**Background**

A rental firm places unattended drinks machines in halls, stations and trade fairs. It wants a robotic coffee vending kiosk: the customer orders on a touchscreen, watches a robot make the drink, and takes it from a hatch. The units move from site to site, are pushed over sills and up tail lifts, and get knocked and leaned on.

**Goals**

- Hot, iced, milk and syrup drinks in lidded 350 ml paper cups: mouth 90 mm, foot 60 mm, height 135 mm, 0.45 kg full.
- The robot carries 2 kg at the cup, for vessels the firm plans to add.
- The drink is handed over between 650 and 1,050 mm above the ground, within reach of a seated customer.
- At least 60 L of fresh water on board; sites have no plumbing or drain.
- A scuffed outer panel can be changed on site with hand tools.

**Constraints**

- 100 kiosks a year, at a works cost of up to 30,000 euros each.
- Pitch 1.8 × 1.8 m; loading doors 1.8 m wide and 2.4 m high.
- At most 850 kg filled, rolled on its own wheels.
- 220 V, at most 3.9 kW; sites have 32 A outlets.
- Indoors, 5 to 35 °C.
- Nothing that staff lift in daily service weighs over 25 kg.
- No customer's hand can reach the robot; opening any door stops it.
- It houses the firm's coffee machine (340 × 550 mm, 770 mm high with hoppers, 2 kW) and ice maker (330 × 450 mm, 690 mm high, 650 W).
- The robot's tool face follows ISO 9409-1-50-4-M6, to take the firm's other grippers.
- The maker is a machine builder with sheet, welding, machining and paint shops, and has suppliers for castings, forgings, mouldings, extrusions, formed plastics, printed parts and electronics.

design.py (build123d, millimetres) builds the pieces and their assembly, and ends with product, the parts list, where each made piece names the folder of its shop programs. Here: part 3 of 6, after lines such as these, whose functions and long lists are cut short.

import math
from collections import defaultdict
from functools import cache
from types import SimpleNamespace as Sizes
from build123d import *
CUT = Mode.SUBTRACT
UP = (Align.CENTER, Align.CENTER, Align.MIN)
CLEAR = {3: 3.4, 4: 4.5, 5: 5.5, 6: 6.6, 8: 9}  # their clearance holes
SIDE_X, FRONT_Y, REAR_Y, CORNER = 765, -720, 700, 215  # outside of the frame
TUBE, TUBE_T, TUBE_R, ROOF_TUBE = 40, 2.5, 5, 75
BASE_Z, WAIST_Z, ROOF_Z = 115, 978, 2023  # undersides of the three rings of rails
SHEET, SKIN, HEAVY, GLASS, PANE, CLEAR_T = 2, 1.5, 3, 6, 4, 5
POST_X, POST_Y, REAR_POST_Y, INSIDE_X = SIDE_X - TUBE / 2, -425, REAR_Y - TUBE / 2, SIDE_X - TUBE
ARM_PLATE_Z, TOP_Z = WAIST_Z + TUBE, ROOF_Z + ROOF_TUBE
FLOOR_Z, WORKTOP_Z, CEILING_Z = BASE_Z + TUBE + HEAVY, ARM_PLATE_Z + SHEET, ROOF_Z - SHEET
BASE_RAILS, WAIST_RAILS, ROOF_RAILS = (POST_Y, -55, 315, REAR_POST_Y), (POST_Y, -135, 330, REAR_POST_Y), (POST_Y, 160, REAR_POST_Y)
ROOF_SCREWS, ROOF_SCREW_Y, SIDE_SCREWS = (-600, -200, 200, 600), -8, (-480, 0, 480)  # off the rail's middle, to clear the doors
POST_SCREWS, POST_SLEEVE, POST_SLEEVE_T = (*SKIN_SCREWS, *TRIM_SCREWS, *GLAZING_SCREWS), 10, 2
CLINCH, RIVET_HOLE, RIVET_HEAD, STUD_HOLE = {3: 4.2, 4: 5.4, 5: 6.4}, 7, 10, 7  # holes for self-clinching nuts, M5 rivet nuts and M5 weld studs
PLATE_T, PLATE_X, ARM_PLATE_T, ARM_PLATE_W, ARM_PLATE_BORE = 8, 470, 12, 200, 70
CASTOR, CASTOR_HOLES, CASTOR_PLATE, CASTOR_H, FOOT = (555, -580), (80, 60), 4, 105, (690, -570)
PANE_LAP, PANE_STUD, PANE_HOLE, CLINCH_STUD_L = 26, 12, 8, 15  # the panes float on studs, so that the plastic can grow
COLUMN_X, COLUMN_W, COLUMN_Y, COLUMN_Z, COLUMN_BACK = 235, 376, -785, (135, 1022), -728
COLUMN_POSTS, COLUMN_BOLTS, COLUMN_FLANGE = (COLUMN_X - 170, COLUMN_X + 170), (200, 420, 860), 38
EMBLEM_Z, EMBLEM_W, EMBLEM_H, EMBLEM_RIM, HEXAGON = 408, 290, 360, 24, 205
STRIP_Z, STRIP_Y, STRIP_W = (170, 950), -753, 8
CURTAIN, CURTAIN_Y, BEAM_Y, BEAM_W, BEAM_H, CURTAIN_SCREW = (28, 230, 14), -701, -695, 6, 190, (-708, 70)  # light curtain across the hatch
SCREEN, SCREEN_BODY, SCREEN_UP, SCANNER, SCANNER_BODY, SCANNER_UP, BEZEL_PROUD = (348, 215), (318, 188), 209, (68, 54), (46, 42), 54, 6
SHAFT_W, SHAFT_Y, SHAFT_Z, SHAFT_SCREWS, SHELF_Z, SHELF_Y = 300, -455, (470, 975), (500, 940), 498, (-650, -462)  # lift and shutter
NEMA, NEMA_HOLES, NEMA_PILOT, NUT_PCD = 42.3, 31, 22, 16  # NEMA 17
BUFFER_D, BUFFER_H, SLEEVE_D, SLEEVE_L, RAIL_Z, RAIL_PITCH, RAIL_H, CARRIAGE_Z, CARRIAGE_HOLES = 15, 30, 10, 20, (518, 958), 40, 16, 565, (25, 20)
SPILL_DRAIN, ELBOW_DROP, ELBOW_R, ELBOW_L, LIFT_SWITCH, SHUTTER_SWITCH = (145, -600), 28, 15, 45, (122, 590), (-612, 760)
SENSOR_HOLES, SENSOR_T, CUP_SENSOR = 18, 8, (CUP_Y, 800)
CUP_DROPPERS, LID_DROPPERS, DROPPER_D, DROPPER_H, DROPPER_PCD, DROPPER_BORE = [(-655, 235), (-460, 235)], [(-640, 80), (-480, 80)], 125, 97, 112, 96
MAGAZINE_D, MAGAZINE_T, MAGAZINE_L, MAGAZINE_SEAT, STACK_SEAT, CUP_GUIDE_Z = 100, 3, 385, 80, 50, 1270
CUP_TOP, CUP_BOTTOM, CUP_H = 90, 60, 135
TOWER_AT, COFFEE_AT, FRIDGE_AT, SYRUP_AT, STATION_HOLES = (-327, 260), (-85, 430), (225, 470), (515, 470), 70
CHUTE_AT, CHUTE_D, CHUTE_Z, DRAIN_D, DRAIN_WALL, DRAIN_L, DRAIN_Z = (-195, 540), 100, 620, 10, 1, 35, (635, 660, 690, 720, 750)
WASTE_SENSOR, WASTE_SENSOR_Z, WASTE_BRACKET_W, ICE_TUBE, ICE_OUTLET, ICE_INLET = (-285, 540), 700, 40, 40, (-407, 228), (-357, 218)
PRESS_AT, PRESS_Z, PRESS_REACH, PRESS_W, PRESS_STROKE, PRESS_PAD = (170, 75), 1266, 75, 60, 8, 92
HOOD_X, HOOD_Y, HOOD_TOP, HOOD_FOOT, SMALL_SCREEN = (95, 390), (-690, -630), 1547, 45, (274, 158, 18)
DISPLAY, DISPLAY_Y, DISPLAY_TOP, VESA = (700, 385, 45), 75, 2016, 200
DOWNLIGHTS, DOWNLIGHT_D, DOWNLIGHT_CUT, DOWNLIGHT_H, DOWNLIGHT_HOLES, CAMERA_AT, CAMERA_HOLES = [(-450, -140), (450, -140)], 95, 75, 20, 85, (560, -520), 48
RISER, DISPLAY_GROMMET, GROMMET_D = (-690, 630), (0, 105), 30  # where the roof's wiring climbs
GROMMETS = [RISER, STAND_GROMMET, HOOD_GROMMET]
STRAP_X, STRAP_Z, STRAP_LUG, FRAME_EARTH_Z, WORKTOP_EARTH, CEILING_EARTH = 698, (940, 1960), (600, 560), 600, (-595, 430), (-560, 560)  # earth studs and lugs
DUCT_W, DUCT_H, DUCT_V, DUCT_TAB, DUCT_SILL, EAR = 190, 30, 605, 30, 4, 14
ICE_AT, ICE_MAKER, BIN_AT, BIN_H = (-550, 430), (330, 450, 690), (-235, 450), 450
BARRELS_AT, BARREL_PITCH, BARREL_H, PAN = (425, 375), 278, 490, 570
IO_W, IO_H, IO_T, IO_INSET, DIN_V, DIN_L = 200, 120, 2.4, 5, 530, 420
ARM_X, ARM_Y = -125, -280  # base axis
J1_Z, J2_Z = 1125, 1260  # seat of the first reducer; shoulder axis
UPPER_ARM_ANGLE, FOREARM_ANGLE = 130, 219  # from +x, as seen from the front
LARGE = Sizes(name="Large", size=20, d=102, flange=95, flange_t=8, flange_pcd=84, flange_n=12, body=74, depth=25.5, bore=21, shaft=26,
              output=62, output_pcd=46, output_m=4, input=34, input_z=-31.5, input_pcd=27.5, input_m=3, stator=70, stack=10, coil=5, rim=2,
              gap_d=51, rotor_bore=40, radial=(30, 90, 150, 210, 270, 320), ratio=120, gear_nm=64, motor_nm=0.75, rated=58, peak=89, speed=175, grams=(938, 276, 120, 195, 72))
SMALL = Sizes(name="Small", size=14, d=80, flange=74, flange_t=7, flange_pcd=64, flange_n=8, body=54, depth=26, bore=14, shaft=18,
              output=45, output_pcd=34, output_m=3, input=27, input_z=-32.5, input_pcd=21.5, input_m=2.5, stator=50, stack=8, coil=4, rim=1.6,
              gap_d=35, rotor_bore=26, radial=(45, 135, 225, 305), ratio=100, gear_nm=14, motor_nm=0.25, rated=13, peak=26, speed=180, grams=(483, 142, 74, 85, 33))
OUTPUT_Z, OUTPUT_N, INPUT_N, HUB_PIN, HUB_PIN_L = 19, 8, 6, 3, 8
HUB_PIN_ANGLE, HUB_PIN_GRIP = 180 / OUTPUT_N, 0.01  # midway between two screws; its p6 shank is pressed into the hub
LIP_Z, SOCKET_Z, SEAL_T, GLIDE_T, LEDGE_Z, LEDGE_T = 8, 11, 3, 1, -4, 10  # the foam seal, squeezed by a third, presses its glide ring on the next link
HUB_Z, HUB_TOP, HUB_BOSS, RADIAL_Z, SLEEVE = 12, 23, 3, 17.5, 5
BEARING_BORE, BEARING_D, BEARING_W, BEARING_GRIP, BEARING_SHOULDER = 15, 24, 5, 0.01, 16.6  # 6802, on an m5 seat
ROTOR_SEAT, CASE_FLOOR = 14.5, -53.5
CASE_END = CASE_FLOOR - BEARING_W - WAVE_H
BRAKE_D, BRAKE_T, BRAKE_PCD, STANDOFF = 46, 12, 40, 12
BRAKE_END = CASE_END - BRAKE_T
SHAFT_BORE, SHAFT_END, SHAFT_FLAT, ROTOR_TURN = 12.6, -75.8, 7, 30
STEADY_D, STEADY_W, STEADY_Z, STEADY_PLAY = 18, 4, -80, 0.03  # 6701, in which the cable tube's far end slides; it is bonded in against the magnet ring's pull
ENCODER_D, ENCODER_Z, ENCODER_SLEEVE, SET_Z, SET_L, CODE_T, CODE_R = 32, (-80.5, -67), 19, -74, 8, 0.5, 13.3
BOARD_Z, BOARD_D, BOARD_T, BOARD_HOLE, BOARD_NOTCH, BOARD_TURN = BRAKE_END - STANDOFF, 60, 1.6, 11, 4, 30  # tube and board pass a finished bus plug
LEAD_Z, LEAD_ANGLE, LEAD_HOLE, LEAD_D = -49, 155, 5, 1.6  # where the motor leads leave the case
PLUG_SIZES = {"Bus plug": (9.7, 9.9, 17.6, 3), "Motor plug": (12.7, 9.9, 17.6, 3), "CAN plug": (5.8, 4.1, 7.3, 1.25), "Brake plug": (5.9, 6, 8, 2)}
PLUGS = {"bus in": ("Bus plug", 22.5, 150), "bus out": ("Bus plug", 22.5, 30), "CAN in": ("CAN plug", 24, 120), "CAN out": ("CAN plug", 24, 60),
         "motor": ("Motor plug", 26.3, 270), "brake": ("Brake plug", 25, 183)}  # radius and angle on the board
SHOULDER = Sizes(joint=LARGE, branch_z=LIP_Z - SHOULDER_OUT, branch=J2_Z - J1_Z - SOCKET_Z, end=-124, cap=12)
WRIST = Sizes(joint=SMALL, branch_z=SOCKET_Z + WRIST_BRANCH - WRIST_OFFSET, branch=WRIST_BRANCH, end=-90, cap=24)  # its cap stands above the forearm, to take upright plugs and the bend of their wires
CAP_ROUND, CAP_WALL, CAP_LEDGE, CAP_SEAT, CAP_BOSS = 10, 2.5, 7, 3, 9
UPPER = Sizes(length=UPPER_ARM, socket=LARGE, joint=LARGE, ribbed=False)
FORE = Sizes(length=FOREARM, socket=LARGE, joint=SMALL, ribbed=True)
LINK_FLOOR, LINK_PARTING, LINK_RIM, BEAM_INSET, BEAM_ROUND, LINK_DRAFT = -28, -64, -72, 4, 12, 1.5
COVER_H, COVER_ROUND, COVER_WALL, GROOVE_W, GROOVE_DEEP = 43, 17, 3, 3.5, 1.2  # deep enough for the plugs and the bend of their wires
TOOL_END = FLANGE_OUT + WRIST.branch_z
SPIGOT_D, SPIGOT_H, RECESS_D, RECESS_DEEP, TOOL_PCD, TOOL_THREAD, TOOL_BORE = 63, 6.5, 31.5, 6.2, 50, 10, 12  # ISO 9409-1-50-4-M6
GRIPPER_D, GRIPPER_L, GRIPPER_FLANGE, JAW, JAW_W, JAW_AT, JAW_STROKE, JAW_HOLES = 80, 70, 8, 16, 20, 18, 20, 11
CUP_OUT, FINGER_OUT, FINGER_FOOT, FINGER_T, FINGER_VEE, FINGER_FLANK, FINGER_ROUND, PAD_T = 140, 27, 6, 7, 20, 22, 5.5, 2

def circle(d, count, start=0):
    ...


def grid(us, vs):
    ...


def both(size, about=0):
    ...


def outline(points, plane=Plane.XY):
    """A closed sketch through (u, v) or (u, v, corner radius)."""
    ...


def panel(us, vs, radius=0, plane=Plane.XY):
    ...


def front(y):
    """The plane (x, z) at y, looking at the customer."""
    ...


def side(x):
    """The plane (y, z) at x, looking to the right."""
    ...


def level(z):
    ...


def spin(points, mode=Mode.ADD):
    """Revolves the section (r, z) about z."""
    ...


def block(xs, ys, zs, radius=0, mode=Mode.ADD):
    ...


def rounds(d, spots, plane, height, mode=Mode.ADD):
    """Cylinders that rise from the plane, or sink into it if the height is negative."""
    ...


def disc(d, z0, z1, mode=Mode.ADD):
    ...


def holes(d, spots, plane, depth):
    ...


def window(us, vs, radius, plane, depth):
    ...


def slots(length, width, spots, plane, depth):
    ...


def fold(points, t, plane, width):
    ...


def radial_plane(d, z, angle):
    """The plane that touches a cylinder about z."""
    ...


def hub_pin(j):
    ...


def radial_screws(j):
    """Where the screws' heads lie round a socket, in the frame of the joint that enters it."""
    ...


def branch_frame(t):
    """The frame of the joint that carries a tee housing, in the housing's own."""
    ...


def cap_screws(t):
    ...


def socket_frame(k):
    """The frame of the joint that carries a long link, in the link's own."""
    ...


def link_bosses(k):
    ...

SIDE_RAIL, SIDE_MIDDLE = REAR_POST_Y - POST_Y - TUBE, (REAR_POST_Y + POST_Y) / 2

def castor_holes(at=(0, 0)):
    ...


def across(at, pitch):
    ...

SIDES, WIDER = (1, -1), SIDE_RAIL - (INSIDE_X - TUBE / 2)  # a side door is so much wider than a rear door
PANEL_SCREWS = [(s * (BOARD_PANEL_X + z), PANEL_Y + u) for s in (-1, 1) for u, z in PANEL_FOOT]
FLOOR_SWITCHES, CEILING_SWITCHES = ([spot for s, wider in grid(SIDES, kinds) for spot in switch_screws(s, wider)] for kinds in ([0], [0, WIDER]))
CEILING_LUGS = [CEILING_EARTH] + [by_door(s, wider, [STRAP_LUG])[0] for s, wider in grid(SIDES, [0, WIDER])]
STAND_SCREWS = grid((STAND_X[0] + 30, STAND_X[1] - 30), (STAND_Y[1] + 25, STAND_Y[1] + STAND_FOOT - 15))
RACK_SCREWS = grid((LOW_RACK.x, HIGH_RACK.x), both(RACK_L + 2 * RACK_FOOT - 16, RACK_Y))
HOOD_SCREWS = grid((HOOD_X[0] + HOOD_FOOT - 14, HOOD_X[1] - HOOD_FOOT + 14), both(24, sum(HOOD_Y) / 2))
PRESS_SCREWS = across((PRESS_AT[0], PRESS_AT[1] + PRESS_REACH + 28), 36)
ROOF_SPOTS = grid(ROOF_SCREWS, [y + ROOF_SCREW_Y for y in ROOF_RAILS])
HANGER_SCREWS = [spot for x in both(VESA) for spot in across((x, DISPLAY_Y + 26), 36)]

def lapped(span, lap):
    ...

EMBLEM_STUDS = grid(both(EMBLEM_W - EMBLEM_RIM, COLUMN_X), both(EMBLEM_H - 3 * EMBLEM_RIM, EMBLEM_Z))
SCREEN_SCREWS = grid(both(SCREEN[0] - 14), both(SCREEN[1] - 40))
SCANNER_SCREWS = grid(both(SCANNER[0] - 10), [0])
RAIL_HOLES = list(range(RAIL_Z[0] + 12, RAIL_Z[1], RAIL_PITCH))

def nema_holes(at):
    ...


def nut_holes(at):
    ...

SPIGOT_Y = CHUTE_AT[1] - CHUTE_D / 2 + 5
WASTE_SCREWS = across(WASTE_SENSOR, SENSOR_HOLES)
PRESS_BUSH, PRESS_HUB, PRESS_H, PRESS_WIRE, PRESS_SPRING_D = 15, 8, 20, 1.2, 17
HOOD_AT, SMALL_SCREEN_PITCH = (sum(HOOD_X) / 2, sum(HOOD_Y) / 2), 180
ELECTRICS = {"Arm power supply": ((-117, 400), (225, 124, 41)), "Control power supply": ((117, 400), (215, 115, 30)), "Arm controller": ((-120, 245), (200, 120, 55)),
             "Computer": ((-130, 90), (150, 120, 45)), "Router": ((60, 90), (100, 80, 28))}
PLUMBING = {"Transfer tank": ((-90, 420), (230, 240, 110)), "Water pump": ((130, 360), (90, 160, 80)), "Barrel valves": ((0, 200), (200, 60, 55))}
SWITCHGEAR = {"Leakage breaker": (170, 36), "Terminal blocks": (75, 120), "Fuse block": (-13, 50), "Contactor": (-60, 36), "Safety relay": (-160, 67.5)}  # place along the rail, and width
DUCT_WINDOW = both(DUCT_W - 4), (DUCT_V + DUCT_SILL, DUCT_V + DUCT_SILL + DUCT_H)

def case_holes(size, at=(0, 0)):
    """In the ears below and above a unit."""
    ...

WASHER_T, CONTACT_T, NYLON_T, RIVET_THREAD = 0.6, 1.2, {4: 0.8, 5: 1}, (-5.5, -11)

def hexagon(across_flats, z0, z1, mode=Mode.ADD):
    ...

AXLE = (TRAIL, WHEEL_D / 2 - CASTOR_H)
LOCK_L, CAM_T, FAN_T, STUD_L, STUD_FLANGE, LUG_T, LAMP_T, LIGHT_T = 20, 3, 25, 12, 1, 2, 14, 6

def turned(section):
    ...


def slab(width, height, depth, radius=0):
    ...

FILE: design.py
def make_edge_grommet():
    """Lines the window through which the cables enter the duct."""
    with BuildPart() as grommet:
        for lap, zs, mode in ((0, (-SHEET, 0), Mode.ADD), (2, (0, 1.5), Mode.ADD), (1, (-SHEET - 1.5, -SHEET), Mode.ADD), (-2, (-SHEET - 1.5, 1.5), CUT)):
            block(*(lapped(span, lap) for span in DUCT_WINDOW), zs, 6 + lap, mode)
    return grommet.part


# ---------------------------------------------------------------- bought screens and lamps
PICTURE, SCREEN_DEEP, FRONT_GLASS, GLASS_ROOM = (296, 168), 30, 1, 1.2


def panel_unit(face, body, screws, picture):
    """A unit whose bezel lies on z = 0 and is screwed from behind."""
    with BuildPart() as case:
        block(both(face[0]), both(face[1]), (0, BEZEL_PROUD), 4)
        block(both(body[0]), both(body[1]), (-SCREEN_DEEP, 0), 2)
        rounds(3, screws, level(0), BEZEL_PROUD - 1, CUT)
        window(both(picture[0]), both(picture[1]), 0, level(BEZEL_PROUD), FRONT_GLASS)
    return case.part


def make_touchscreen():
    return panel_unit(SCREEN, SCREEN_BODY, SCREEN_SCREWS, PICTURE)


def make_scanner():
    return panel_unit(SCANNER, SCANNER_BODY, SCANNER_SCREWS, SCANNER_BODY)


def display(size, rim):
    block(both(size[0]), both(size[1]), (0, size[2]), 4)
    window(both(size[0] - 2 * rim), both(size[1] - 2 * rim), 0, level(size[2]), FRONT_GLASS)


DISPLAY_RIM, SMALL_RIM, VIOLET = 12, 5, (80, 24, 18)


def make_upper_display():
    with BuildPart() as case:
        display(DISPLAY, DISPLAY_RIM)
        rounds(6, grid(both(VESA), both(VESA)), level(0), 12, CUT)
    return case.part


def make_small_display():
    with BuildPart() as case:
        display(SMALL_SCREEN, SMALL_RIM)
        rounds(4, grid(both(SMALL_SCREEN_PITCH), [SMALL_SCREEN[2] / 2]), front(SMALL_SCREEN[1] / 2), 8, CUT)
    return case.part


def picture(size, rim=0):
    return slab(size[0] - 2 * (rim + GLASS_ROOM), size[1] - 2 * (rim + GLASS_ROOM), FRONT_GLASS)


def make_emblem_lamp():
    with BuildPart() as lamp:
        block(both(EMBLEM_W - 4), both(EMBLEM_H - 30), (-SHEET, 0), 6)
        block(both(EMBLEM_W - 60), both(EMBLEM_H - 70), (-LAMP_T, 0), 6)
        holes(CLEAR[5], [(x - COLUMN_X, z - EMBLEM_Z) for x, z in EMBLEM_STUDS], level(0), SHEET)
    return lamp.part


def make_weld_stud():
    return turned([(0, 0), (3.25, 0), (3.25, STUD_FLANGE), (2.5, STUD_FLANGE), (2.5, STUD_L - 0.5), (2, STUD_L), (0, STUD_L)])


def make_light_strip():
    length = STRIP_Z[1] - STRIP_Z[0]
    with BuildPart() as light:
        block(both(STRIP_W + 8), both(length + 20), (-LIGHT_T, 0))
        block(both(STRIP_W - 0.6), both(length - 1), (0, SHEET), 3)
    return light.part


def make_downlight():
    r = DOWNLIGHT_CUT / 2 - 0.5
    with BuildPart() as lamp:
        spin([(0, -4), (r - 2, -4), (r, -6), (DOWNLIGHT_D / 2, -6, 2), (DOWNLIGHT_D / 2, 0), (r, 0), (r, DOWNLIGHT_H), (0, DOWNLIGHT_H)])
        holes(3, across((0, 0), DOWNLIGHT_HOLES), level(0), 5)
    return lamp.part


def make_camera():
    neck = Plane((0, 0, -28), x_dir=(0, 1, 0), z_dir=(0.2, 0, -1))
    eye = neck.offset(56).origin
    with BuildPart() as camera:
        spin([(0, 0), (36, 0), (36, -40, 10), (0, -40)])
        with Locations(neck):
            Cone(33, 26, 56, align=UP)
        with Locations(eye):
            Sphere(28)
        rounds(22, [(0, 0)], Plane(eye, z_dir=(-1, 1, -1.5)), 29)
        holes(4, across((0, 0), CAMERA_HOLES), level(0), 8)
    return camera.part


# ---------------------------------------------------------------- bought parts of the lift
MOTOR_L, NUT_T, RAIL_W, RAIL_T, RAIL_SEAT = 78, 3.5, 15, 10, 5.5


def stepper_motor():
    """With its brake."""
    with BuildPart() as motor:
        block(both(NEMA), both(NEMA), (-MOTOR_L, 0))
        chamfer(motor.edges().filter_by(Axis.Z), 4.5)
        disc(NEMA_PILOT, 0, 2)
        holes(3, nema_holes((0, 0)), level(0), 4.5)
        disc(8.1, -40, 2, CUT)
    return motor.part


def lead_screw(length):
    return turned([(0, -39.9), (4, -39.9), (4, length - 1), (3, length), (0, length)])


def make_lead_nut():
    with BuildPart() as flanged:
        spin([(4.05, 0), (11, 0), (11, -NUT_T), (5.1, -NUT_T), (5.1, -15), (4.05, -15)])
        holes(3, nut_holes((0, 0)), level(0), NUT_T)
    return flanged.part


def make_lift_rail():
    with BuildPart() as rail:
        block(both(RAIL_W), RAIL_Z, (0, RAIL_T))
        for x in both(RAIL_W):
            block(both(2, x), RAIL_Z, (6, 8), mode=CUT)
        holes(3.5, grid([0], RAIL_HOLES), level(RAIL_T), RAIL_T)
        holes(6, grid([0], RAIL_HOLES), level(RAIL_T), RAIL_T - RAIL_SEAT)
    return rail.part


def make_lift_carriage():
    with BuildPart() as carriage:
        block(both(32), both(42), (4, RAIL_H))
        block(both(RAIL_W + 0.1), both(42), (0, RAIL_T + 0.05), mode=CUT)
        for x in both(RAIL_W):
            block(both(1.9, x), both(42), (6.05, 7.95))
        holes(3, grid(both(CARRIAGE_HOLES[0]), both(CARRIAGE_HOLES[1])), level(RAIL_H), 5)
    return carriage.part


def make_rubber_buffer():
    return turned([(0, -6), (2, -6), (2, 0), (BUFFER_D / 2, 0), (BUFFER_D / 2, BUFFER_H), (0, BUFFER_H)])


def light_sensor():
    with BuildPart() as sensor:
        block(both(SENSOR_HOLES + 10), both(12), (0, SENSOR_T), 1)
        holes(CLEAR[3], across((0, 0), SENSOR_HOLES), level(SENSOR_T), SENSOR_T)
    return sensor.part


CURTAIN_SCREWS = grid([CURTAIN_SCREW[0] - CURTAIN_Y], both(2 * CURTAIN_SCREW[1]))


def curtain_bar():
    """Its beams leave the face on z = 0."""
    with BuildPart() as bar:
        block(both(CURTAIN[0]), both(CURTAIN[1]), (0, CURTAIN[2]), 2)
        rounds(3, CURTAIN_SCREWS, level(0), 6, CUT)
    return bar.part


def make_drain_elbow():
    with BuildPart() as elbow:
        with BuildLine() as path:
            FilletPolyline((0, 0, 0), (0, 0, -ELBOW_DROP), (0, ELBOW_L, -ELBOW_DROP), radius=ELBOW_R)
        with BuildSketch() as section:
            Circle(DRAIN_D / 2)
            Circle(DRAIN_D / 2 - DRAIN_WALL, mode=CUT)
        sweep(section.sketch, path.wire())
    return elbow.part


# ---------------------------------------------------------------- bought appliances, and what the kiosk holds
DROPPER_MOTOR, CUP_STACK, LID_STACK = (75, 60), 143, 216
COFFEE_W, COFFEE_Y, COFFEE_H, COFFEE_SCREEN, COFFEE_SCREEN_Z, SPOUT = 340, (-340, 210), 600, (250, 160), 484, (0, -290)
TOWER_W, TOWER_H, TRAY_H, TOWER_FRONT, SYRUP_OUTLET = 115, 600, 30, -230, (-90, -350)
HOPPERS, FRIDGE_W, SYRUP_W = grid(both(160), [20]), 240, 280

def make_dropper():
    """Separator ring with its geared motor; the same body takes cups or lids."""
    r = DROPPER_D / 2
    with BuildPart() as dropper:
        spin([(47, 0), (r, 0), (r, DROPPER_H, 4), (MAGAZINE_D / 2 + 0.5, DROPPER_H), (MAGAZINE_D / 2 + 0.5, MAGAZINE_SEAT), (47, MAGAZINE_SEAT), (47, STACK_SEAT), (43, STACK_SEAT), (47, STACK_SEAT - 5)])
        block(both(40), (r - 8, DROPPER_MOTOR[0] + 10), (0, DROPPER_MOTOR[1]), 4)
        rounds(4, circle(DROPPER_PCD, 2, 90), level(0), 8, CUT)
    return dropper.part


def rims(height, pitch):
    r = CUP_TOP / 2
    return [p for k in range(int(height / pitch)) for p in ((r, k * pitch), (r, (k + 0.6) * pitch), (r - 1.5, (k + 0.8) * pitch))] + [(r, height)]


def make_cup_stack():
    return turned([(0, 3 - CUP_H), (CUP_BOTTOM / 2, 3 - CUP_H), (CUP_TOP / 2 - 3, 0), *rims(CUP_STACK, 13), (0, CUP_STACK)])


def make_lid_stack():
    return turned([(0, 0), *rims(LID_STACK, 18), (0, LID_STACK)])


def make_cup_bag():
    return turned([(0, 0), (33, 0, 6), (33, 180), (43, 240, 8), (0, 240)])


def make_cup():
    r0, r1 = CUP_BOTTOM / 2, CUP_TOP / 2
    return turned([(0, 0), (r0, 0), (r1 - 3, CUP_H - 3), (r1, CUP_H - 3), (r1, CUP_H), (r1 - 3.6, CUP_H), (r0 - 0.6, 1), (0, 1)])


def station_feet():
    rounds(6, across((0, 0), STATION_HOLES), level(0), 12, CUT)


def make_coffee_machine():
    y0, y1 = COFFEE_Y
    with BuildPart() as machine:
        block(both(COFFEE_W), COFFEE_Y, (0, COFFEE_H), 20)
        block(both(COFFEE_W), (y0, y0 + 120), (40, 340), mode=CUT)
        block(both(70), both(60, SPOUT[1]), (230, 340), 12)
        rounds(9, across(SPOUT, 20), level(215), 15)
        block(both(COFFEE_SCREEN[0] + 24), (y0 - 10, y0), both(COFFEE_SCREEN[1] + 24, COFFEE_SCREEN_Z))
        window(both(COFFEE_SCREEN[0]), both(COFFEE_SCREEN[1], COFFEE_SCREEN_Z), 0, front(y0 - 10), FRONT_GLASS)
        with Locations((0, y0 + 60, 40)):
            with GridLocations(24, 0, 12, 1):
                Box(8, 90, 12, mode=CUT)
        holes(CHUTE_D - 10, [(CHUTE_AT[0] - COFFEE_AT[0], CHUTE_AT[1] - COFFEE_AT[1])], level(80), 80)
        station_feet()
    return machine.part


def make_bean_hopper():
    return turned([(0, 0), (30, 0), (75, 60), (75, 170, 8), (0, 170)])


def make_ice_tower():
    with BuildPart() as tower:
        block(both(TOWER_W), (TOWER_FRONT + 30, 70), (0, TOWER_H), 10)
        block(both(TOWER_W), (TOWER_FRONT, -70), (0, 310), mode=CUT)
        rounds(50, [(0, TOWER_FRONT + 75)], level(270), 40)
        station_feet()
    return tower.part


def make_drip_tray():
    with BuildPart() as tray:
        block(both(TOWER_W), (TOWER_FRONT, -70), (0, TRAY_H), 6)
        with Locations((0, TOWER_FRONT + 80, TRAY_H)):
            with GridLocations(0, 16, 1, 8):
                Box(TOWER_W - 24, 6, 2 * TRAY_H - 6, mode=CUT)
    return tray.part


def make_milk_fridge():  # its door faces the rear doors
    with BuildPart() as fridge:
        block(both(FRIDGE_W), (-270, 180), (0, 470), 12)
        block(both(FRIDGE_W), (135, 138), (0, 470), mode=CUT)
        block(both(FRIDGE_W - 10), (135, 138), (5, 465))
        block((-107, -95), (180, 195), (280, 420), 4)
        station_feet()
    return fridge.part


def make_syrup_unit():
    x, y = SYRUP_OUTLET
    with BuildPart() as syrups:
        block(both(SYRUP_W), (-220, 180), (0, 420), 12)
        block(both(90, x), (y - 35, -210), (270, 330), 12)
        block(both(100, x), (y - 55, -210), (0, TRAY_H), 8)
        rounds(8, [(x + u, y + v) for u, v in circle(36, 6)], level(245), 25)
        station_feet()
    return syrups.part


def make_ice_maker():
    w, d, h = ICE_MAKER
    with BuildPart() as maker:
        block(both(w), both(d), (0, h), 8)
        with Locations((0, d / 2, 180)):
            with GridLocations(20, 0, 13, 1):
                Box(8, 10, 240, mode=CUT)
    return maker.part


def make_waste_bin():
    with BuildPart() as tub:
        for inset, mode in ((0, Mode.ADD), (2.5, CUT)):
            loft([panel(both(w - 2 * inset), both(d - 2 * inset), 30 - inset, level(z)) for w, d, z in ((240, 340, inset), (280, 400, BIN_H))], mode=mode)
        slots(110, 30, [(0, BIN_H - 35)], front(-200), 400)  # hand holes
    return tub.part


def make_water_barrel():
    return turned([(0, 0), (135, 0, 20), (135, 370, 40), (28, 430), (28, BARREL_H), (0, BARREL_H)])


def make_press_bush():
    return turned([(4.03, 2), (8, 2), (8, 0), (6.02, 0), (6.02, 0.5 - PRESS_BUSH), (5.5, -PRESS_BUSH), (4.03, -PRESS_BUSH)])


PRESS_STEM = PRESS_BUSH + 2 + PRESS_STROKE


def make_press_stem():
    with BuildPart() as stem:
        spin([(0, 5.5), (6.5, 5.5), (6.5, 0), (4, 0), (4, -PRESS_STEM), (3, -PRESS_STEM), (3, -PRESS_STEM - 11), (0, -PRESS_STEM - 11)])
        hexagon(4, 2.5, 5.5, CUT)
    return stem.part


# ---------------------------------------------------------------- bought parts on the two panels
DIN_H, GEAR_DEEP = 7.5, 70


def case(name):
    """A boxed unit with two ears, which are screwed on from the service opening."""
    w, h, deep = size = (ELECTRICS | PLUMBING)[name][1]
    with BuildPart() as box:
        block(both(w), both(h), (0, deep), 3 if name in ELECTRICS else 14)
        block(both(w - 10), both(h + 2 * EAR), (0, SHEET), 3)
        holes(CLEAR[4], case_holes(size), level(SHEET), SHEET)
    return box.part


def make_din_rail():  # EN 60715, 35 x 7.5
    with BuildPart() as rail:
        fold([(-17.5, DIN_H - 1), (-13.5, DIN_H - 1, 0.5), (-13.5, 0, 0.5), (13.5, 0, 0.5), (13.5, DIN_H - 1, 0.5), (17.5, DIN_H - 1)], 1, side(-DIN_L / 2), DIN_L)
        holes(CLEAR[4], across((0, 0), DIN_L - 20), level(1), 1)
    return rail.part


def switchgear(name):
    """A module whose two catches snap behind the rail's lips."""
    half = [(17.55, DIN_H), (17.55, DIN_H - 1.05), (17, DIN_H - 1.05), (18.5, 3), (42, 3), (42, 50), (22.5, 50), (22.5, GEAR_DEEP)]
    with BuildPart() as module:
        extrude(outline(half + [(-v, w) for v, w in half[::-1]], side(0)), SWITCHGEAR[name][1] / 2, both=True)
    return module.part


def make_earth_lug():
    with BuildPart() as lug:
        disc(13, 0, LUG_T)
        block(both(5), (-16, -4), (0, LUG_T))
        block(both(5), (-16, -8), (0, 5))
        disc(STUD_HOLE, 0, LUG_T, CUT)
    return lug.part


# ---------------------------------------------------------------- where the copies lie, what holds them, and their order
places, bodies = defaultdict(list), defaultdict(list, kiosk=[])
joins, joints, couples, drives, stops, springs, cables = [], [], [], [], [], [], []
HERE, FLIP = Location(), Rot(180, 0, 0)
ABOVE, BELOW, LEFT, RIGHT, AHEAD, BEHIND = (0, 0, 1), (0, 0, -1), (-1, 0, 0), (1, 0, 0), (0, -1, 0), (0, 1, 0)


def point(frame, *p):
    return [round(v, 4) for v in (frame * Pos(*p)).position]


def way(frame, direction=ABOVE):
    return [round(v, 6) for v in (frame * Pos(*direction)).position - frame.position]


def copy(piece, at=HERE, body="kiosk"):
    """Places one copy, and gives its name."""
    places[piece].append(at)
    name = f"{piece}-{len(places[piece])}"
    bodies[body].append(name)
    return name


def put(names, direction=None, travel=0, frame=HERE):
    step = {"put": [names] if isinstance(names, str) else list(names)}
    return step | {"from": way(frame, direction), "travel": travel} if direction else step


def group(name, steps):
    return {"group": name, "steps": steps}


def join(name, others, how):
    joins.extend([name, other, how] for other in ([others] if isinstance(others, str) else others))


def fasten(piece, spots, plane, body="kiosk", frame=HERE):
    """Screws whose heads bear on the plane, and the step that drives them."""
    face = frame * (plane.location if isinstance(plane, Plane) else plane)
    return put([copy(piece, face * Pos(*spot), body) for spot in spots], ABOVE, int(piece.partition("x")[2] or 6) + 2, face)


def under(z):
    """The plane at z, looking down; y runs backward on it."""
    return Pos(0, 0, z) * FLIP


def cable(d, finish, *stretches, bend=3.2):
    """A cable round the corners of its stretches (body, frame, points), bent to so many diameters."""
    corners = [(body, Vector(point(frame, *p))) for body, frame, points in stretches for p in points]
    through = [(*corners[0], corners[1][1] - corners[0][1])]
    for (_, a), (body, b), (_, c) in zip(corners, corners[1:], corners[2:]):
        before, after = (b - a).normalized(), (c - b).normalized()
        reach = bend * d * math.tan(math.radians(before.get_angle(after)) / 2)
        for spot, heading in ((b - before * reach, before), (b + after * reach, after)):
            if (spot - through[-1][1]).dot(heading) > 0.5:
                through.append((body, spot, heading))
    through.append((*corners[-1], corners[-1][1] - corners[-2][1]))
    cables.append({"d": d, "finish": finish, "through": [[body, [round(v, 2) for v in p], [round(v, 3) for v in w.normalized()]] for body, p, w in through]})


BOARD = under(BOARD_Z) * Rot(0, 0, -BOARD_TURN)
LOOP_Z = BOARD_Z - BOARD_T - PLUG_SIZES["Bus plug"][2] - 6.2  # where the wires cross over the plugs


def plug_frame(name):
    _, r, angle = PLUGS[name]
    return BOARD * Rot(0, 0, angle + 90) * Pos(0, -r, BOARD_T)


def into_plug(name, way_, z=LOOP_Z):
    """From the height z into a plug, so many pitches from its middle."""
    *_, mated, pitch = PLUG_SIZES[PLUGS[name][0]]
    x, y, top = point(plug_frame(name), way_ * pitch, 0, mated)
    return [(x, y, z), (x, y, top)]


def fit_joint(name, j, at, out, on, moves, reach):
    """One drive at this frame, its output turned to the frame out. Gives the steps that build it, set it into its link and close it with hub and board."""
    size, spins, spun = j.name, f"{name} rotor", at * Rot(0, 0, ROTOR_TURN)
    housing, output, shaft_in = (copy(f"{size} reducer {part}", *where) for part, *where in (("housing", at, on), ("output", out, moves), ("input", spun, spins)))
    case, coils, shaft, magnets = copy(f"{size} motor case", at, on), copy(f"{size} stator", at, on), copy(f"{size} rotor shaft", spun, spins), copy(f"{size} rotor", at, spins)
    outer, inner = (copy(f"Bearing {ring} ring", at * Pos(0, 0, CASE_FLOOR - BEARING_W), body) for ring, body in (("outer", on), ("inner", spins)))
    steady = [copy(f"Tube bearing {ring} ring", at * Pos(0, 0, STEADY_Z), body) for ring, body in (("outer", spins), ("inner", moves))]
    wave, brake, lining = copy("Wave washer", at * Pos(0, 0, CASE_END), on), copy("Brake body", at, on), copy("Brake disc", spun, spins)
    carrier, fast_ring, slow_ring = copy("Encoder hub", spun, spins), copy("Motor encoder ring", at, spins), copy("Output encoder ring", at, moves)
    flange, tube = copy(f"{size} hub", out, moves), copy("Cable tube", at, moves)
    pin = copy("Diamond pin", out * Pos(*hub_pin(j), HUB_TOP - HUB_PIN_L) * Rot(0, 0, HUB_PIN_ANGLE), moves)
    board, plugs = copy("Driver board", at * BOARD, on), [copy(piece, at * plug_frame(plug), on) for plug, (piece, *_) in PLUGS.items()]
    for how, pairs in (("glue", ((coils, case), (magnets, shaft), (fast_ring, carrier), (steady[0], carrier), (slow_ring, tube), (tube, flange))), ("press", ((inner, shaft), (pin, flange)))):
        for piece, seat in pairs:
            join(piece, seat, how)
    join(board, plugs, "solder")
    axis = {"type": "hinge", "on": on, "at": point(at, 0, 0, 0), "axis": way(at)}
    joints.extend([{"name": name, "moves": moves, "range": reach, **axis}, {"name": spins, "moves": spins, **axis}])
    couples.append({"follows": spins, "drive": name, "ratio": -j.ratio, "between": [shaft_in, output], "unit": True})
    drives.append({"joint": name, "by": [coils, magnets], "rated": j.rated, "peak": j.peak, "speed": j.speed, "brake": True})
    leads, notch, by_leads = j.stator / 2 + 4.5, BOARD_D / 2 - 0.5, at * Rot(0, 0, LEAD_ANGLE)
    for k, colour in ((-1, "red"), (0, "yellow"), (1, "black")):
        y = k * LEAD_D
        inward = [(leads, y, CASE_END - 4), (notch, y, BOARD_Z + 5)] * (leads > notch)
        cable(LEAD_D, f"{colour} silicone", (on, by_leads, [(j.stator / 2 - 3.5, y, LEAD_Z), (leads, y, LEAD_Z), *inward, (notch, y, LOOP_Z + 1)]), (on, at, into_plug("motor", k, LOOP_Z + 1)))
    for k in (-0.5, 0.5):
        r, z = notch - 2, BOARD_Z - 14
        cable(1, "blue silicone", (on, by_leads, [(BRAKE_D / 2, k, BRAKE_END + 3), (r, k, BRAKE_END + 3), (r, k, z)]), (on, at, into_plug("brake", k, z)))
    return [group(f"{name} stator", [put(case), put(coils, ABOVE, 55, at)]),
            group(f"{name} shaft", [put(shaft), put(magnets, BELOW, 48, at)]),
            group(f"{name} encoder", [put(carrier), put(steady, BELOW, 10, at), put(fast_ring, BELOW, 10, at)]),
            group(f"{name} drive", [put([housing, output, shaft_in]), put(f"@{name} shaft", BELOW, 10, at),
                                    fasten(f"Screw M{j.input_m}x18", circle(j.input_pcd, INPUT_N), under(j.input_z - ROTOR_SEAT), spins, spun) | {"travel": 50},
                                    put(f"@{name} stator", BELOW, 80, at), put([outer, inner], BELOW, 25, at), put(wave, BELOW, 20, at),
                                    put([brake, lining], BELOW, 20, at), fasten("Screw M3x18", circle(BRAKE_PCD, 3), under(BRAKE_END), on, at), put(f"@{name} encoder", BELOW, 15, at),
                                    fasten("Set screw M2.5x8", [(0, 0)], radial_plane(2 * (SHAFT_FLAT - 0.02 + SET_L), SET_Z, 0), spins, spun),
                                    fasten("Standoff", circle(BRAKE_PCD, 3, 60), under(BRAKE_END), on, at)]),
            group(f"{name} hub", [put(flange), put(pin, BELOW, 10, at), put(tube, BELOW, 10, at)]),
            group(f"{name} board", [put(board), put(plugs, BELOW, 10, at)]),
            put(f"@{name} drive", ABOVE, 100, at), fasten("Screw M3x18", circle(j.flange_pcd, j.flange_n), level(j.flange_t), on, at),
            put(f"@{name} hub", ABOVE, 110, at), fasten({3: "Screw M3x8", 4: "Screw M4x10"}[j.output_m], circle(j.output_pcd, OUTPUT_N), level(HUB_TOP), moves, out),
            put(slow_ring, BELOW, 50, at), put(f"@{name} board", BELOW, 50, at), fasten("Button screw M3x6", circle(BRAKE_PCD, 3, 60), under(BOARD_Z - BOARD_T), on, at)]


# The harness: two silicone wires of 0.75 mm2 and a twisted CAN pair, which twist a turn each way in the cable tubes; diameter, finish, plug, way in it, and place in the tube
HARNESS = ((1.85, "red silicone", "bus", -0.5, -2), (1.85, "black silicone", "bus", 0.5, 0), (2, "white silicone", "CAN", 0, 2))


def from_board(plug, way_, y):
    return [*into_plug(f"{plug} out", way_)[::-1], (0, y, LOOP_Z), (0, y, -40)]


def lay_out_arm():
    # Every screw in the arm, and on lift and shutter, is set with thread locker, which has no join of its own
    elbow = FOREARM_ANGLE - UPPER_ARM_ANGLE
    chain = [(LARGE, "kiosk", "Arm base", None, 90), (LARGE, "shoulder", "Shoulder housing", SHOULDER, 90 - UPPER_ARM_ANGLE), (LARGE, "upper arm", "Upper arm", UPPER, elbow),
             (SMALL, "forearm", "Forearm", FORE, FOREARM_ANGLE - 270), (SMALL, "wrist 1", "Wrist housing", WRIST, 180), (SMALL, "wrist 2", "Wrist housing", WRIST, 0)]
    order, lids, before = [], [], None

    def mount(name, body):
        """Slides a link over the hub before it, and screws it on."""
        return [put(name, ABOVE, 30, before.out), *(fasten("Countersunk screw M4x12", [(0, 0)], head, body, before.out) for head in radial_screws(before.joint))]

    for number, ((j, on, piece, shape, turn), moves) in enumerate(zip(chain, [link[1] for link in chain[1:]] + ["hand"]), 1):
        tee = shape in (SHOULDER, WRIST)
        at = before.out * (branch_frame(shape) if tee else socket_frame(shape)).inverse() if before else Pos(ARM_X, ARM_Y, J1_Z)
        out = at * Rot(0, 0, turn)
        link, glide = copy(piece, at, on), copy(f"{j.name} glide ring", at * Pos(0, 0, SOCKET_Z - GLIDE_T), on)
        ring = copy(f"{j.name} seal", at * Pos(0, 0, SOCKET_Z - GLIDE_T - SEAL_T), on)
        join(ring, [link, glide], "glue")
        limit, bent = 165 if number == 3 else 360, turn if number in (2, 3, 4) else 0  # about the stretched arm; only the controller keeps it off itself and the cabinet
        reach = [-limit - bent, limit - bent]
        steps = [put(link), *fit_joint(f"J{number}", j, at, out, on, moves, reach), put(ring, ABOVE, 25, at), put(glide, ABOVE, 25, at)]
        if not before:
            order += steps
        else:
            if tee:
                lid, z, spots = piece.replace("housing", "cap"), shape.end, cap_screws(shape)
                past = -j.stator / 2 - 4.3
                inside = [(past, shape.branch_z), (past, LOOP_Z)]
            else:
                lid, z, spots = f"{piece} cover", LINK_RIM, link_bosses(shape)
                inside = [(-shape.length, CASE_END - 6), (-35, CASE_END - 6), (-35, LOOP_Z)]
            lids += [put(copy(lid, at * Pos(0, 0, z), on), BELOW, 35, at), fasten("Screw M3x8", [(x, -y) for x, y in spots], under(z - CAP_SEAT), on, at) | {"travel": COVER_H + 8}]
            order += [group(on, steps), *mount(f"@{on}", on)]
            for d, finish, plug, way_, y in HARNESS:
                cable(d, finish, (before.on, before.at, from_board(plug, way_, y)), (on, at, [(u, y, w) for u, w in inside] + into_plug(f"{plug} in", way_)), bend=3.05)
        before = Sizes(joint=j, at=at, out=out, on=on)

    j6 = before.at
    order += mount(copy("Tool head", j6, "hand"), "hand")
    tool = j6 * Pos(0, 0, TOOL_END) * Rot(0, 0, 90)
    pin, body = copy("Dowel 6x10", tool * Pos(TOOL_PCD / 2, 0, -RECESS_DEEP), "hand"), copy("Gripper body", tool, "hand")
    join(pin, "Tool head-1", "press")
    jaws, fingers = [], []
    for hand, turn in (("left jaw", 0), ("right jaw", 180)):
        at = tool * Rot(0, 0, turn) * Pos(JAW_AT, 0, GRIPPER_L)
        flat = at * Pos(0, 0, JAW / 2) * Rot(90, 0, 0)
        vee = flat * Pos(FINGER_OUT, CUP_OUT - GRIPPER_L - JAW / 2)
        finger = copy("Finger", flat, hand)
        pads = [copy("Finger pad", vee * Rot(0, 0, s * (90 + FINGER_VEE)) * Rot(-90 * s, 0, 0) * Pos(3, 0, 0), hand) for s in (-1, 1)]
        join(finger, pads, "glue")
        jaws.append(copy("Gripper jaw", at, hand))
        fingers += [group(hand, [put(finger), put(pads, LEFT, 15, at)]), put(f"@{hand}", ABOVE, 20, at),
                    fasten("Screw M3x12", grid([0], both(JAW_HOLES)), level(JAW / 2 + FINGER_FOOT), hand, at)]
        joints.append({"name": hand, "type": "slide", "on": "hand", "moves": hand, "at": point(at, 0, 0, 0), "axis": way(at, RIGHT), "range": list(both(JAW_STROKE))})
        stops.append({"joint": hand, "at": JAW_STROKE / 2, "between": [jaws[-1], body]})
    stops.append({"joint": "left jaw", "at": -JAW_STROKE / 2, "between": jaws})
    couples.append({"follows": "right jaw", "drive": "left jaw", "ratio": 1, "between": jaws[::-1], "unit": True})
    drives.append({"joint": "left jaw", "by": [body, jaws[0]], "rated": 30, "peak": 50, "speed": 50, "brake": True})
    for d, finish, plug, way_, y in HARNESS:
        cable(d, finish, ("wrist 2", j6, from_board(plug, way_, y)), ("hand", j6, [(0, y, TOOL_END - 4)]), bend=3.05)
    order += [put(pin, ABOVE, 10, tool), put([body, *jaws], ABOVE, 15, tool), fasten("Screw M6x16", circle(TOOL_PCD, 4, 45), level(GRIPPER_FLANGE), "hand", tool), *fingers]
    return point(tool, 0, 0, CUP_OUT), group("arm", order + lids)  # the covers go on once the harness is plugged in


REACH_IN = 300


def at_x(x, spots):
    return [(x, u, v) for u, v in spots]


def at_y(y, spots):
    return [(u, y, v) for u, v in spots]


def at_z(z, spots):
    return [(u, v, z) for u, v in spots]


def facing(p, direction):
    """A frame at p whose z looks this way, with x level."""
    return Plane(p, x_dir=(0, direction[0], 0) if direction[0] else (1, 0, 0), z_dir=direction).location


def screw_in(piece, points, direction, body="kiosk", travel=0):
    """Screws or nuts that bear at these points and look this way, and the step that drives them."""
    return put([copy(piece, facing(p, direction), body) for p in points], direction, travel or int(piece.partition("x")[2] or STUD_L) + 2)


def by_path(step, *moves):
    """The same step, reached by these straight moves from its place outward."""
    return {"put": step["put"], "path": [list(move) for move in moves]}


def clinch_kind(sheet):
    """Stainless sheet takes hardened nuts and studs of the same sizes."""
    return "Hardened clinch" if PIECES[sheet.rpartition("-")[0]]["material"] == STAINLESS else "Clinch"


def clinch(sheet, m, points, direction, body="kiosk"):
    """Self-clinching nuts that stand on a sheet at these points, and the step that presses them in."""
    step = screw_in(f"{clinch_kind(sheet)} nut M{m}", points, direction, body, 5)
    join(sheet, step["put"], "press")
    return step


def rivet(tube, points, direction):
    """Rivet nuts in a tube's wall, and the step that sets them."""
    step = screw_in("Rivet nut", points, direction)
    join(tube, step["put"], "stake")
    return step


def washered(washer, t, piece, points, direction, body="kiosk", travel=0):
    """Screws or nuts with a washer of this thickness under them."""
    return [screw_in(washer, points, direction, body, travel or 5), screw_in(piece, [tuple(Vector(p) + Vector(direction) * t) for p in points], direction, body, travel)]


def bonded(points, direction):
    """Screws into the frame whose washers cover a wide hole, bite through the coat and earth the sheet."""
    return washered("Contact washer", CONTACT_T, "Button screw M5x16", points, direction)


def clinch_studs(sheet, points, direction, body):
    """Self-clinching studs that look this way, their heads flush with a sheet at these points."""
    names = [copy(f"{clinch_kind(sheet)} stud", facing(p, direction), body) for p in points]
    join(sheet, names, "press")
    return put(names, tuple(-v for v in direction), CLINCH_STUD_L + 2)


def earth_studs(spots, direction):
    """A stud at each (piece, body, point): the step that welds them, and those that fit lug, washer and nut."""
    layers = (("Weld stud", 0), ("Earth lug", 0), ("Toothed washer", LUG_T), ("Nut M5", LUG_T + WASHER_T))  # the coat is masked under the lug
    studs, *fittings = (put([copy(piece, facing(p, direction) * Pos(0, 0, z), body) for _, body, p in spots], direction, 60) for piece, z in layers)
    for (host, *_), stud in zip(spots, studs["put"]):
        join(host, stud, "weld")
    return studs, fittings


FRAME_EARTH = (-POST_X, POST_Y + TUBE / 2, FRAME_EARTH_Z)


def lay_out_frame():
    """Gives the steps that weld the frame, and those that follow its coating."""
    rings = ((BASE_Z + TUBE / 2, "", BASE_RAILS), (WAIST_Z + TUBE / 2, "", WAIST_RAILS), (ROOF_Z + ROOF_TUBE / 2, "Roof ", ROOF_RAILS))
    outward = {1: HERE, -1: Rot(0, 0, 180)}
    posts = {(s, y): copy(piece, Pos(s * POST_X, y) * outward[s]) for s in SIDES for piece, y in (("Side post", POST_Y), ("Rear post", REAR_POST_Y))}
    flanks = {s: [copy(f"{kind}side rail".capitalize(), Pos(s * POST_X, SIDE_MIDDLE, z) * outward[s]) for z, kind, _ in rings] for s in SIDES}
    cross = [{y: copy(f"{kind}cross rail".capitalize(), Pos(0, y, z)) for y in ys} for z, kind, ys in rings]
    bows = [copy(f"{kind}bow".capitalize(), Pos(0, 0, z)) for z, kind, _ in rings]
    for s in SIDES:
        join(posts[s, POST_Y], bows, "weld")
        for flank, rails in zip(flanks[s], cross):
            join(flank, [posts[s, POST_Y], posts[s, REAR_POST_Y]], "weld")
            for y, rail in rails.items():
                join(rail, posts.get((s, y), flank), "weld")
    rear, plates, rollers = Pos(0, FRONT_Y + REAR_Y), [], []
    for s, ahead, turn in ((1, True, HERE), (-1, True, Rot(0, 180, 0)), (1, False, rear * FLIP), (-1, False, rear * Rot(0, 0, 180))):
        plates.append(copy("Corner plate", Pos(0, 0, BASE_Z - PLATE_T / 2) * turn))
        join(plates[-1], [bows[0], cross[0][POST_Y]] if ahead else [flanks[s][0], cross[0][REAR_POST_Y]], "weld")
        (x, y, _), (fx, fy, _), z = point(turn, *CASTOR, 0), point(turn, *FOOT, 0), BASE_Z - PLATE_T
        castor = Pos(x, y, z) * outward[s]
        rollers += [put([copy("Castor fork", castor), copy("Castor wheel", castor * Pos(AXLE[0], 0, AXLE[1]) * Rot(90, 0, 0))], BELOW, 20),
                    screw_in("Screw M8x12", at_z(z - CASTOR_PLATE, castor_holes((x, y))), BELOW),
                    group(plates[-1] + " foot", [put(copy("Levelling foot", Pos(fx, fy))), put(copy("Nut M16", Pos(fx, fy) * under(z)), ABOVE, 50)]), put(f"@{plates[-1]} foot", BELOW, 40)]
    plate, floor = copy("Arm plate", Pos(ARM_X, ARM_Y, ARM_PLATE_Z)), copy("Floor", Pos(0, 0, FLOOR_Z))
    fronts, mullions = [copy("Column post", Pos(x, FRONT_Y + TUBE / 2)) for x in COLUMN_POSTS], [copy(f"{tier} mullion", Pos(0, REAR_POST_Y)) for tier in ("Lower", "Upper")]
    join(plate, [cross[1][y] for y in WAIST_RAILS[:2]], "weld")
    join(floor, [bows[0], *cross[0].values()], "weld")
    sleeves = []
    for post, x in zip(fronts, COLUMN_POSTS):
        sleeves += [copy("Post sleeve", facing((x, FRONT_Y, z), BEHIND)) for z in COLUMN_BOLTS]
        join(post, bows[:2] + sleeves[-len(COLUMN_BOLTS):], "weld")
    bushes = [[copy("Grommet", facing((RISER[0], y + out[1] * TUBE / 2, VOID_Z), out)) for y in ROOF_RAILS[:2]] for out in (AHEAD, BEHIND)]
    for y, *pair in zip(ROOF_RAILS, *bushes):
        join(cross[2][y], pair, "snap")
    blind = copy("Blind grommet", facing((RISER[0], REAR_Y, VOID_Z), BEHIND))  # shuts the rear rail's unused wiring hole
    join(cross[2][REAR_POST_Y], blind, "snap")
    for post, below, above in zip(mullions, cross, cross[1:]):
        join(post, [below[REAR_POST_Y], above[REAR_POST_Y]], "weld")
    top, ceiling, chute = copy("Worktop", Pos(0, 0, WORKTOP_Z)), copy("Ceiling", Pos(0, 0, ROOF_Z)), copy("Grounds chute", Pos(*CHUTE_AT))
    join(top, [bows[1], *cross[1].values()], "glue")  # its edge, and what stands on it, is sealed with silicone, which is not drawn
    spigots = [copy("Drain spigot", facing((CHUTE_AT[0], SPIGOT_Y, z), AHEAD)) for z in DRAIN_Z]
    bracket, below = copy("Sensor bracket"), under(WASTE_SENSOR_Z)
    join(chute, [top, bracket, *spigots], "weld")
    grommets = [[copy("Grommet", Pos(*at, WORKTOP_Z)) for at in GROMMETS], [copy("Grommet", Pos(*at, ROOF_Z)) for at in (RISER, DISPLAY_GROMMET)]]
    for deck_, rings_ in zip((top, ceiling), grommets):
        join(deck_, rings_, "snap")
    nuts = [rivet(post, at_y(FRONT_Y + TUBE, grid([x], SHAFT_SCREWS)), BEHIND) for post, x in zip(fronts, COLUMN_POSTS)]
    for s in SIDES:
        nuts.append(rivet(posts[s, POST_Y], at_x(s * SIDE_X, grid([POST_Y], POST_SCREWS)), (s, 0, 0)))
        nuts += [rivet(flank, [(s * SIDE_X, SIDE_MIDDLE + y, z) for y in SIDE_SCREWS], (s, 0, 0)) for flank, (z, *_) in zip(flanks[s], rings[:2])]
    nuts += [rivet(rail, at_z(z, grid(ROOF_SCREWS, [y + ROOF_SCREW_Y])), out) for y, rail in cross[2].items() for z, out in ((TOP_Z, ABOVE), (ROOF_Z, BELOW))]
    frame_stud, frame_earth = earth_studs([(posts[-1, POST_Y], "kiosk", FRAME_EARTH)], BEHIND)
    top_stud, top_earth = earth_studs([(top, "kiosk", (*WORKTOP_EARTH, ARM_PLATE_Z))], BELOW)
    depth, underside = REAR_Y - FRONT_Y + 20, FLOOR_Z - HEAVY
    welding = [put(posts[1, POST_Y]), put(flanks[1], BEHIND, 50), put(posts[1, REAR_POST_Y], BEHIND, 50), put([rail for rails in cross for rail in rails.values()], LEFT, 50),
               put(flanks[-1], LEFT, 50), put([posts[-1, POST_Y], posts[-1, REAR_POST_Y]], LEFT, 50), put(bows, AHEAD, 50), put(plates, BELOW, 20), put(plate, ABOVE, 20),
               group("floor", [put(floor), clinch(floor, 5, at_z(underside, PANEL_SCREWS), BELOW), clinch(floor, 4, at_z(underside, FLOOR_SWITCHES), BELOW)]),
               {"put": ["@floor"], "path": [[0, 0, 3], [0, -depth, 0]]}, put(fronts, AHEAD, 50), put(mullions, BEHIND, 50), put(sleeves, AHEAD, 45), frame_stud]
    return welding, [*nuts, *rollers, *frame_earth, put(bushes[0], AHEAD, 10), put([*bushes[1], blind], BEHIND, 10),
                     group("worktop", [put(top), clinch(top, 5, at_z(ARM_PLATE_Z, STAND_SCREWS + PRESS_SCREWS), BELOW), clinch(top, 4, at_z(ARM_PLATE_Z, RACK_SCREWS + HOOD_SCREWS), BELOW)]),
                     {"put": ["@worktop"], "path": [[0, 0, 2.5], [0, -depth, 0]]},
                     group("chute", [put(chute), put(spigots, AHEAD, 10), put(bracket, LEFT, 10), clinch(bracket, 3, at_z(WASTE_SENSOR_Z + SHEET, WASTE_SCREWS), ABOVE)]), put("@chute", BELOW, 50),
                     put(copy("Level sensor", Pos(*WASTE_SENSOR) * below), BELOW, 20), screw_in("Button screw M3x12", at_z(WASTE_SENSOR_Z - SENSOR_T, WASTE_SCREWS), BELOW), top_stud, *top_earth,
                     group("ceiling", [put(ceiling), clinch(ceiling, 5, at_z(ROOF_Z, HANGER_SCREWS + CEILING_LUGS), ABOVE), clinch(ceiling, 4, at_z(ROOF_Z, CEILING_SWITCHES), ABOVE)]),
                     {"put": ["@ceiling"], "path": [[0, 0, -3], [0, -depth, 0]]}, *bonded(at_z(CEILING_Z, ROOF_SPOTS), BELOW),
                     screw_in("Earth lug", at_z(CEILING_Z, CEILING_LUGS), BELOW), *washered("Toothed washer", WASHER_T, "Button screw M5x8", at_z(CEILING_Z - LUG_T, CEILING_LUGS), BELOW),
                     put(grommets[0] + grommets[1], ABOVE, 10)]
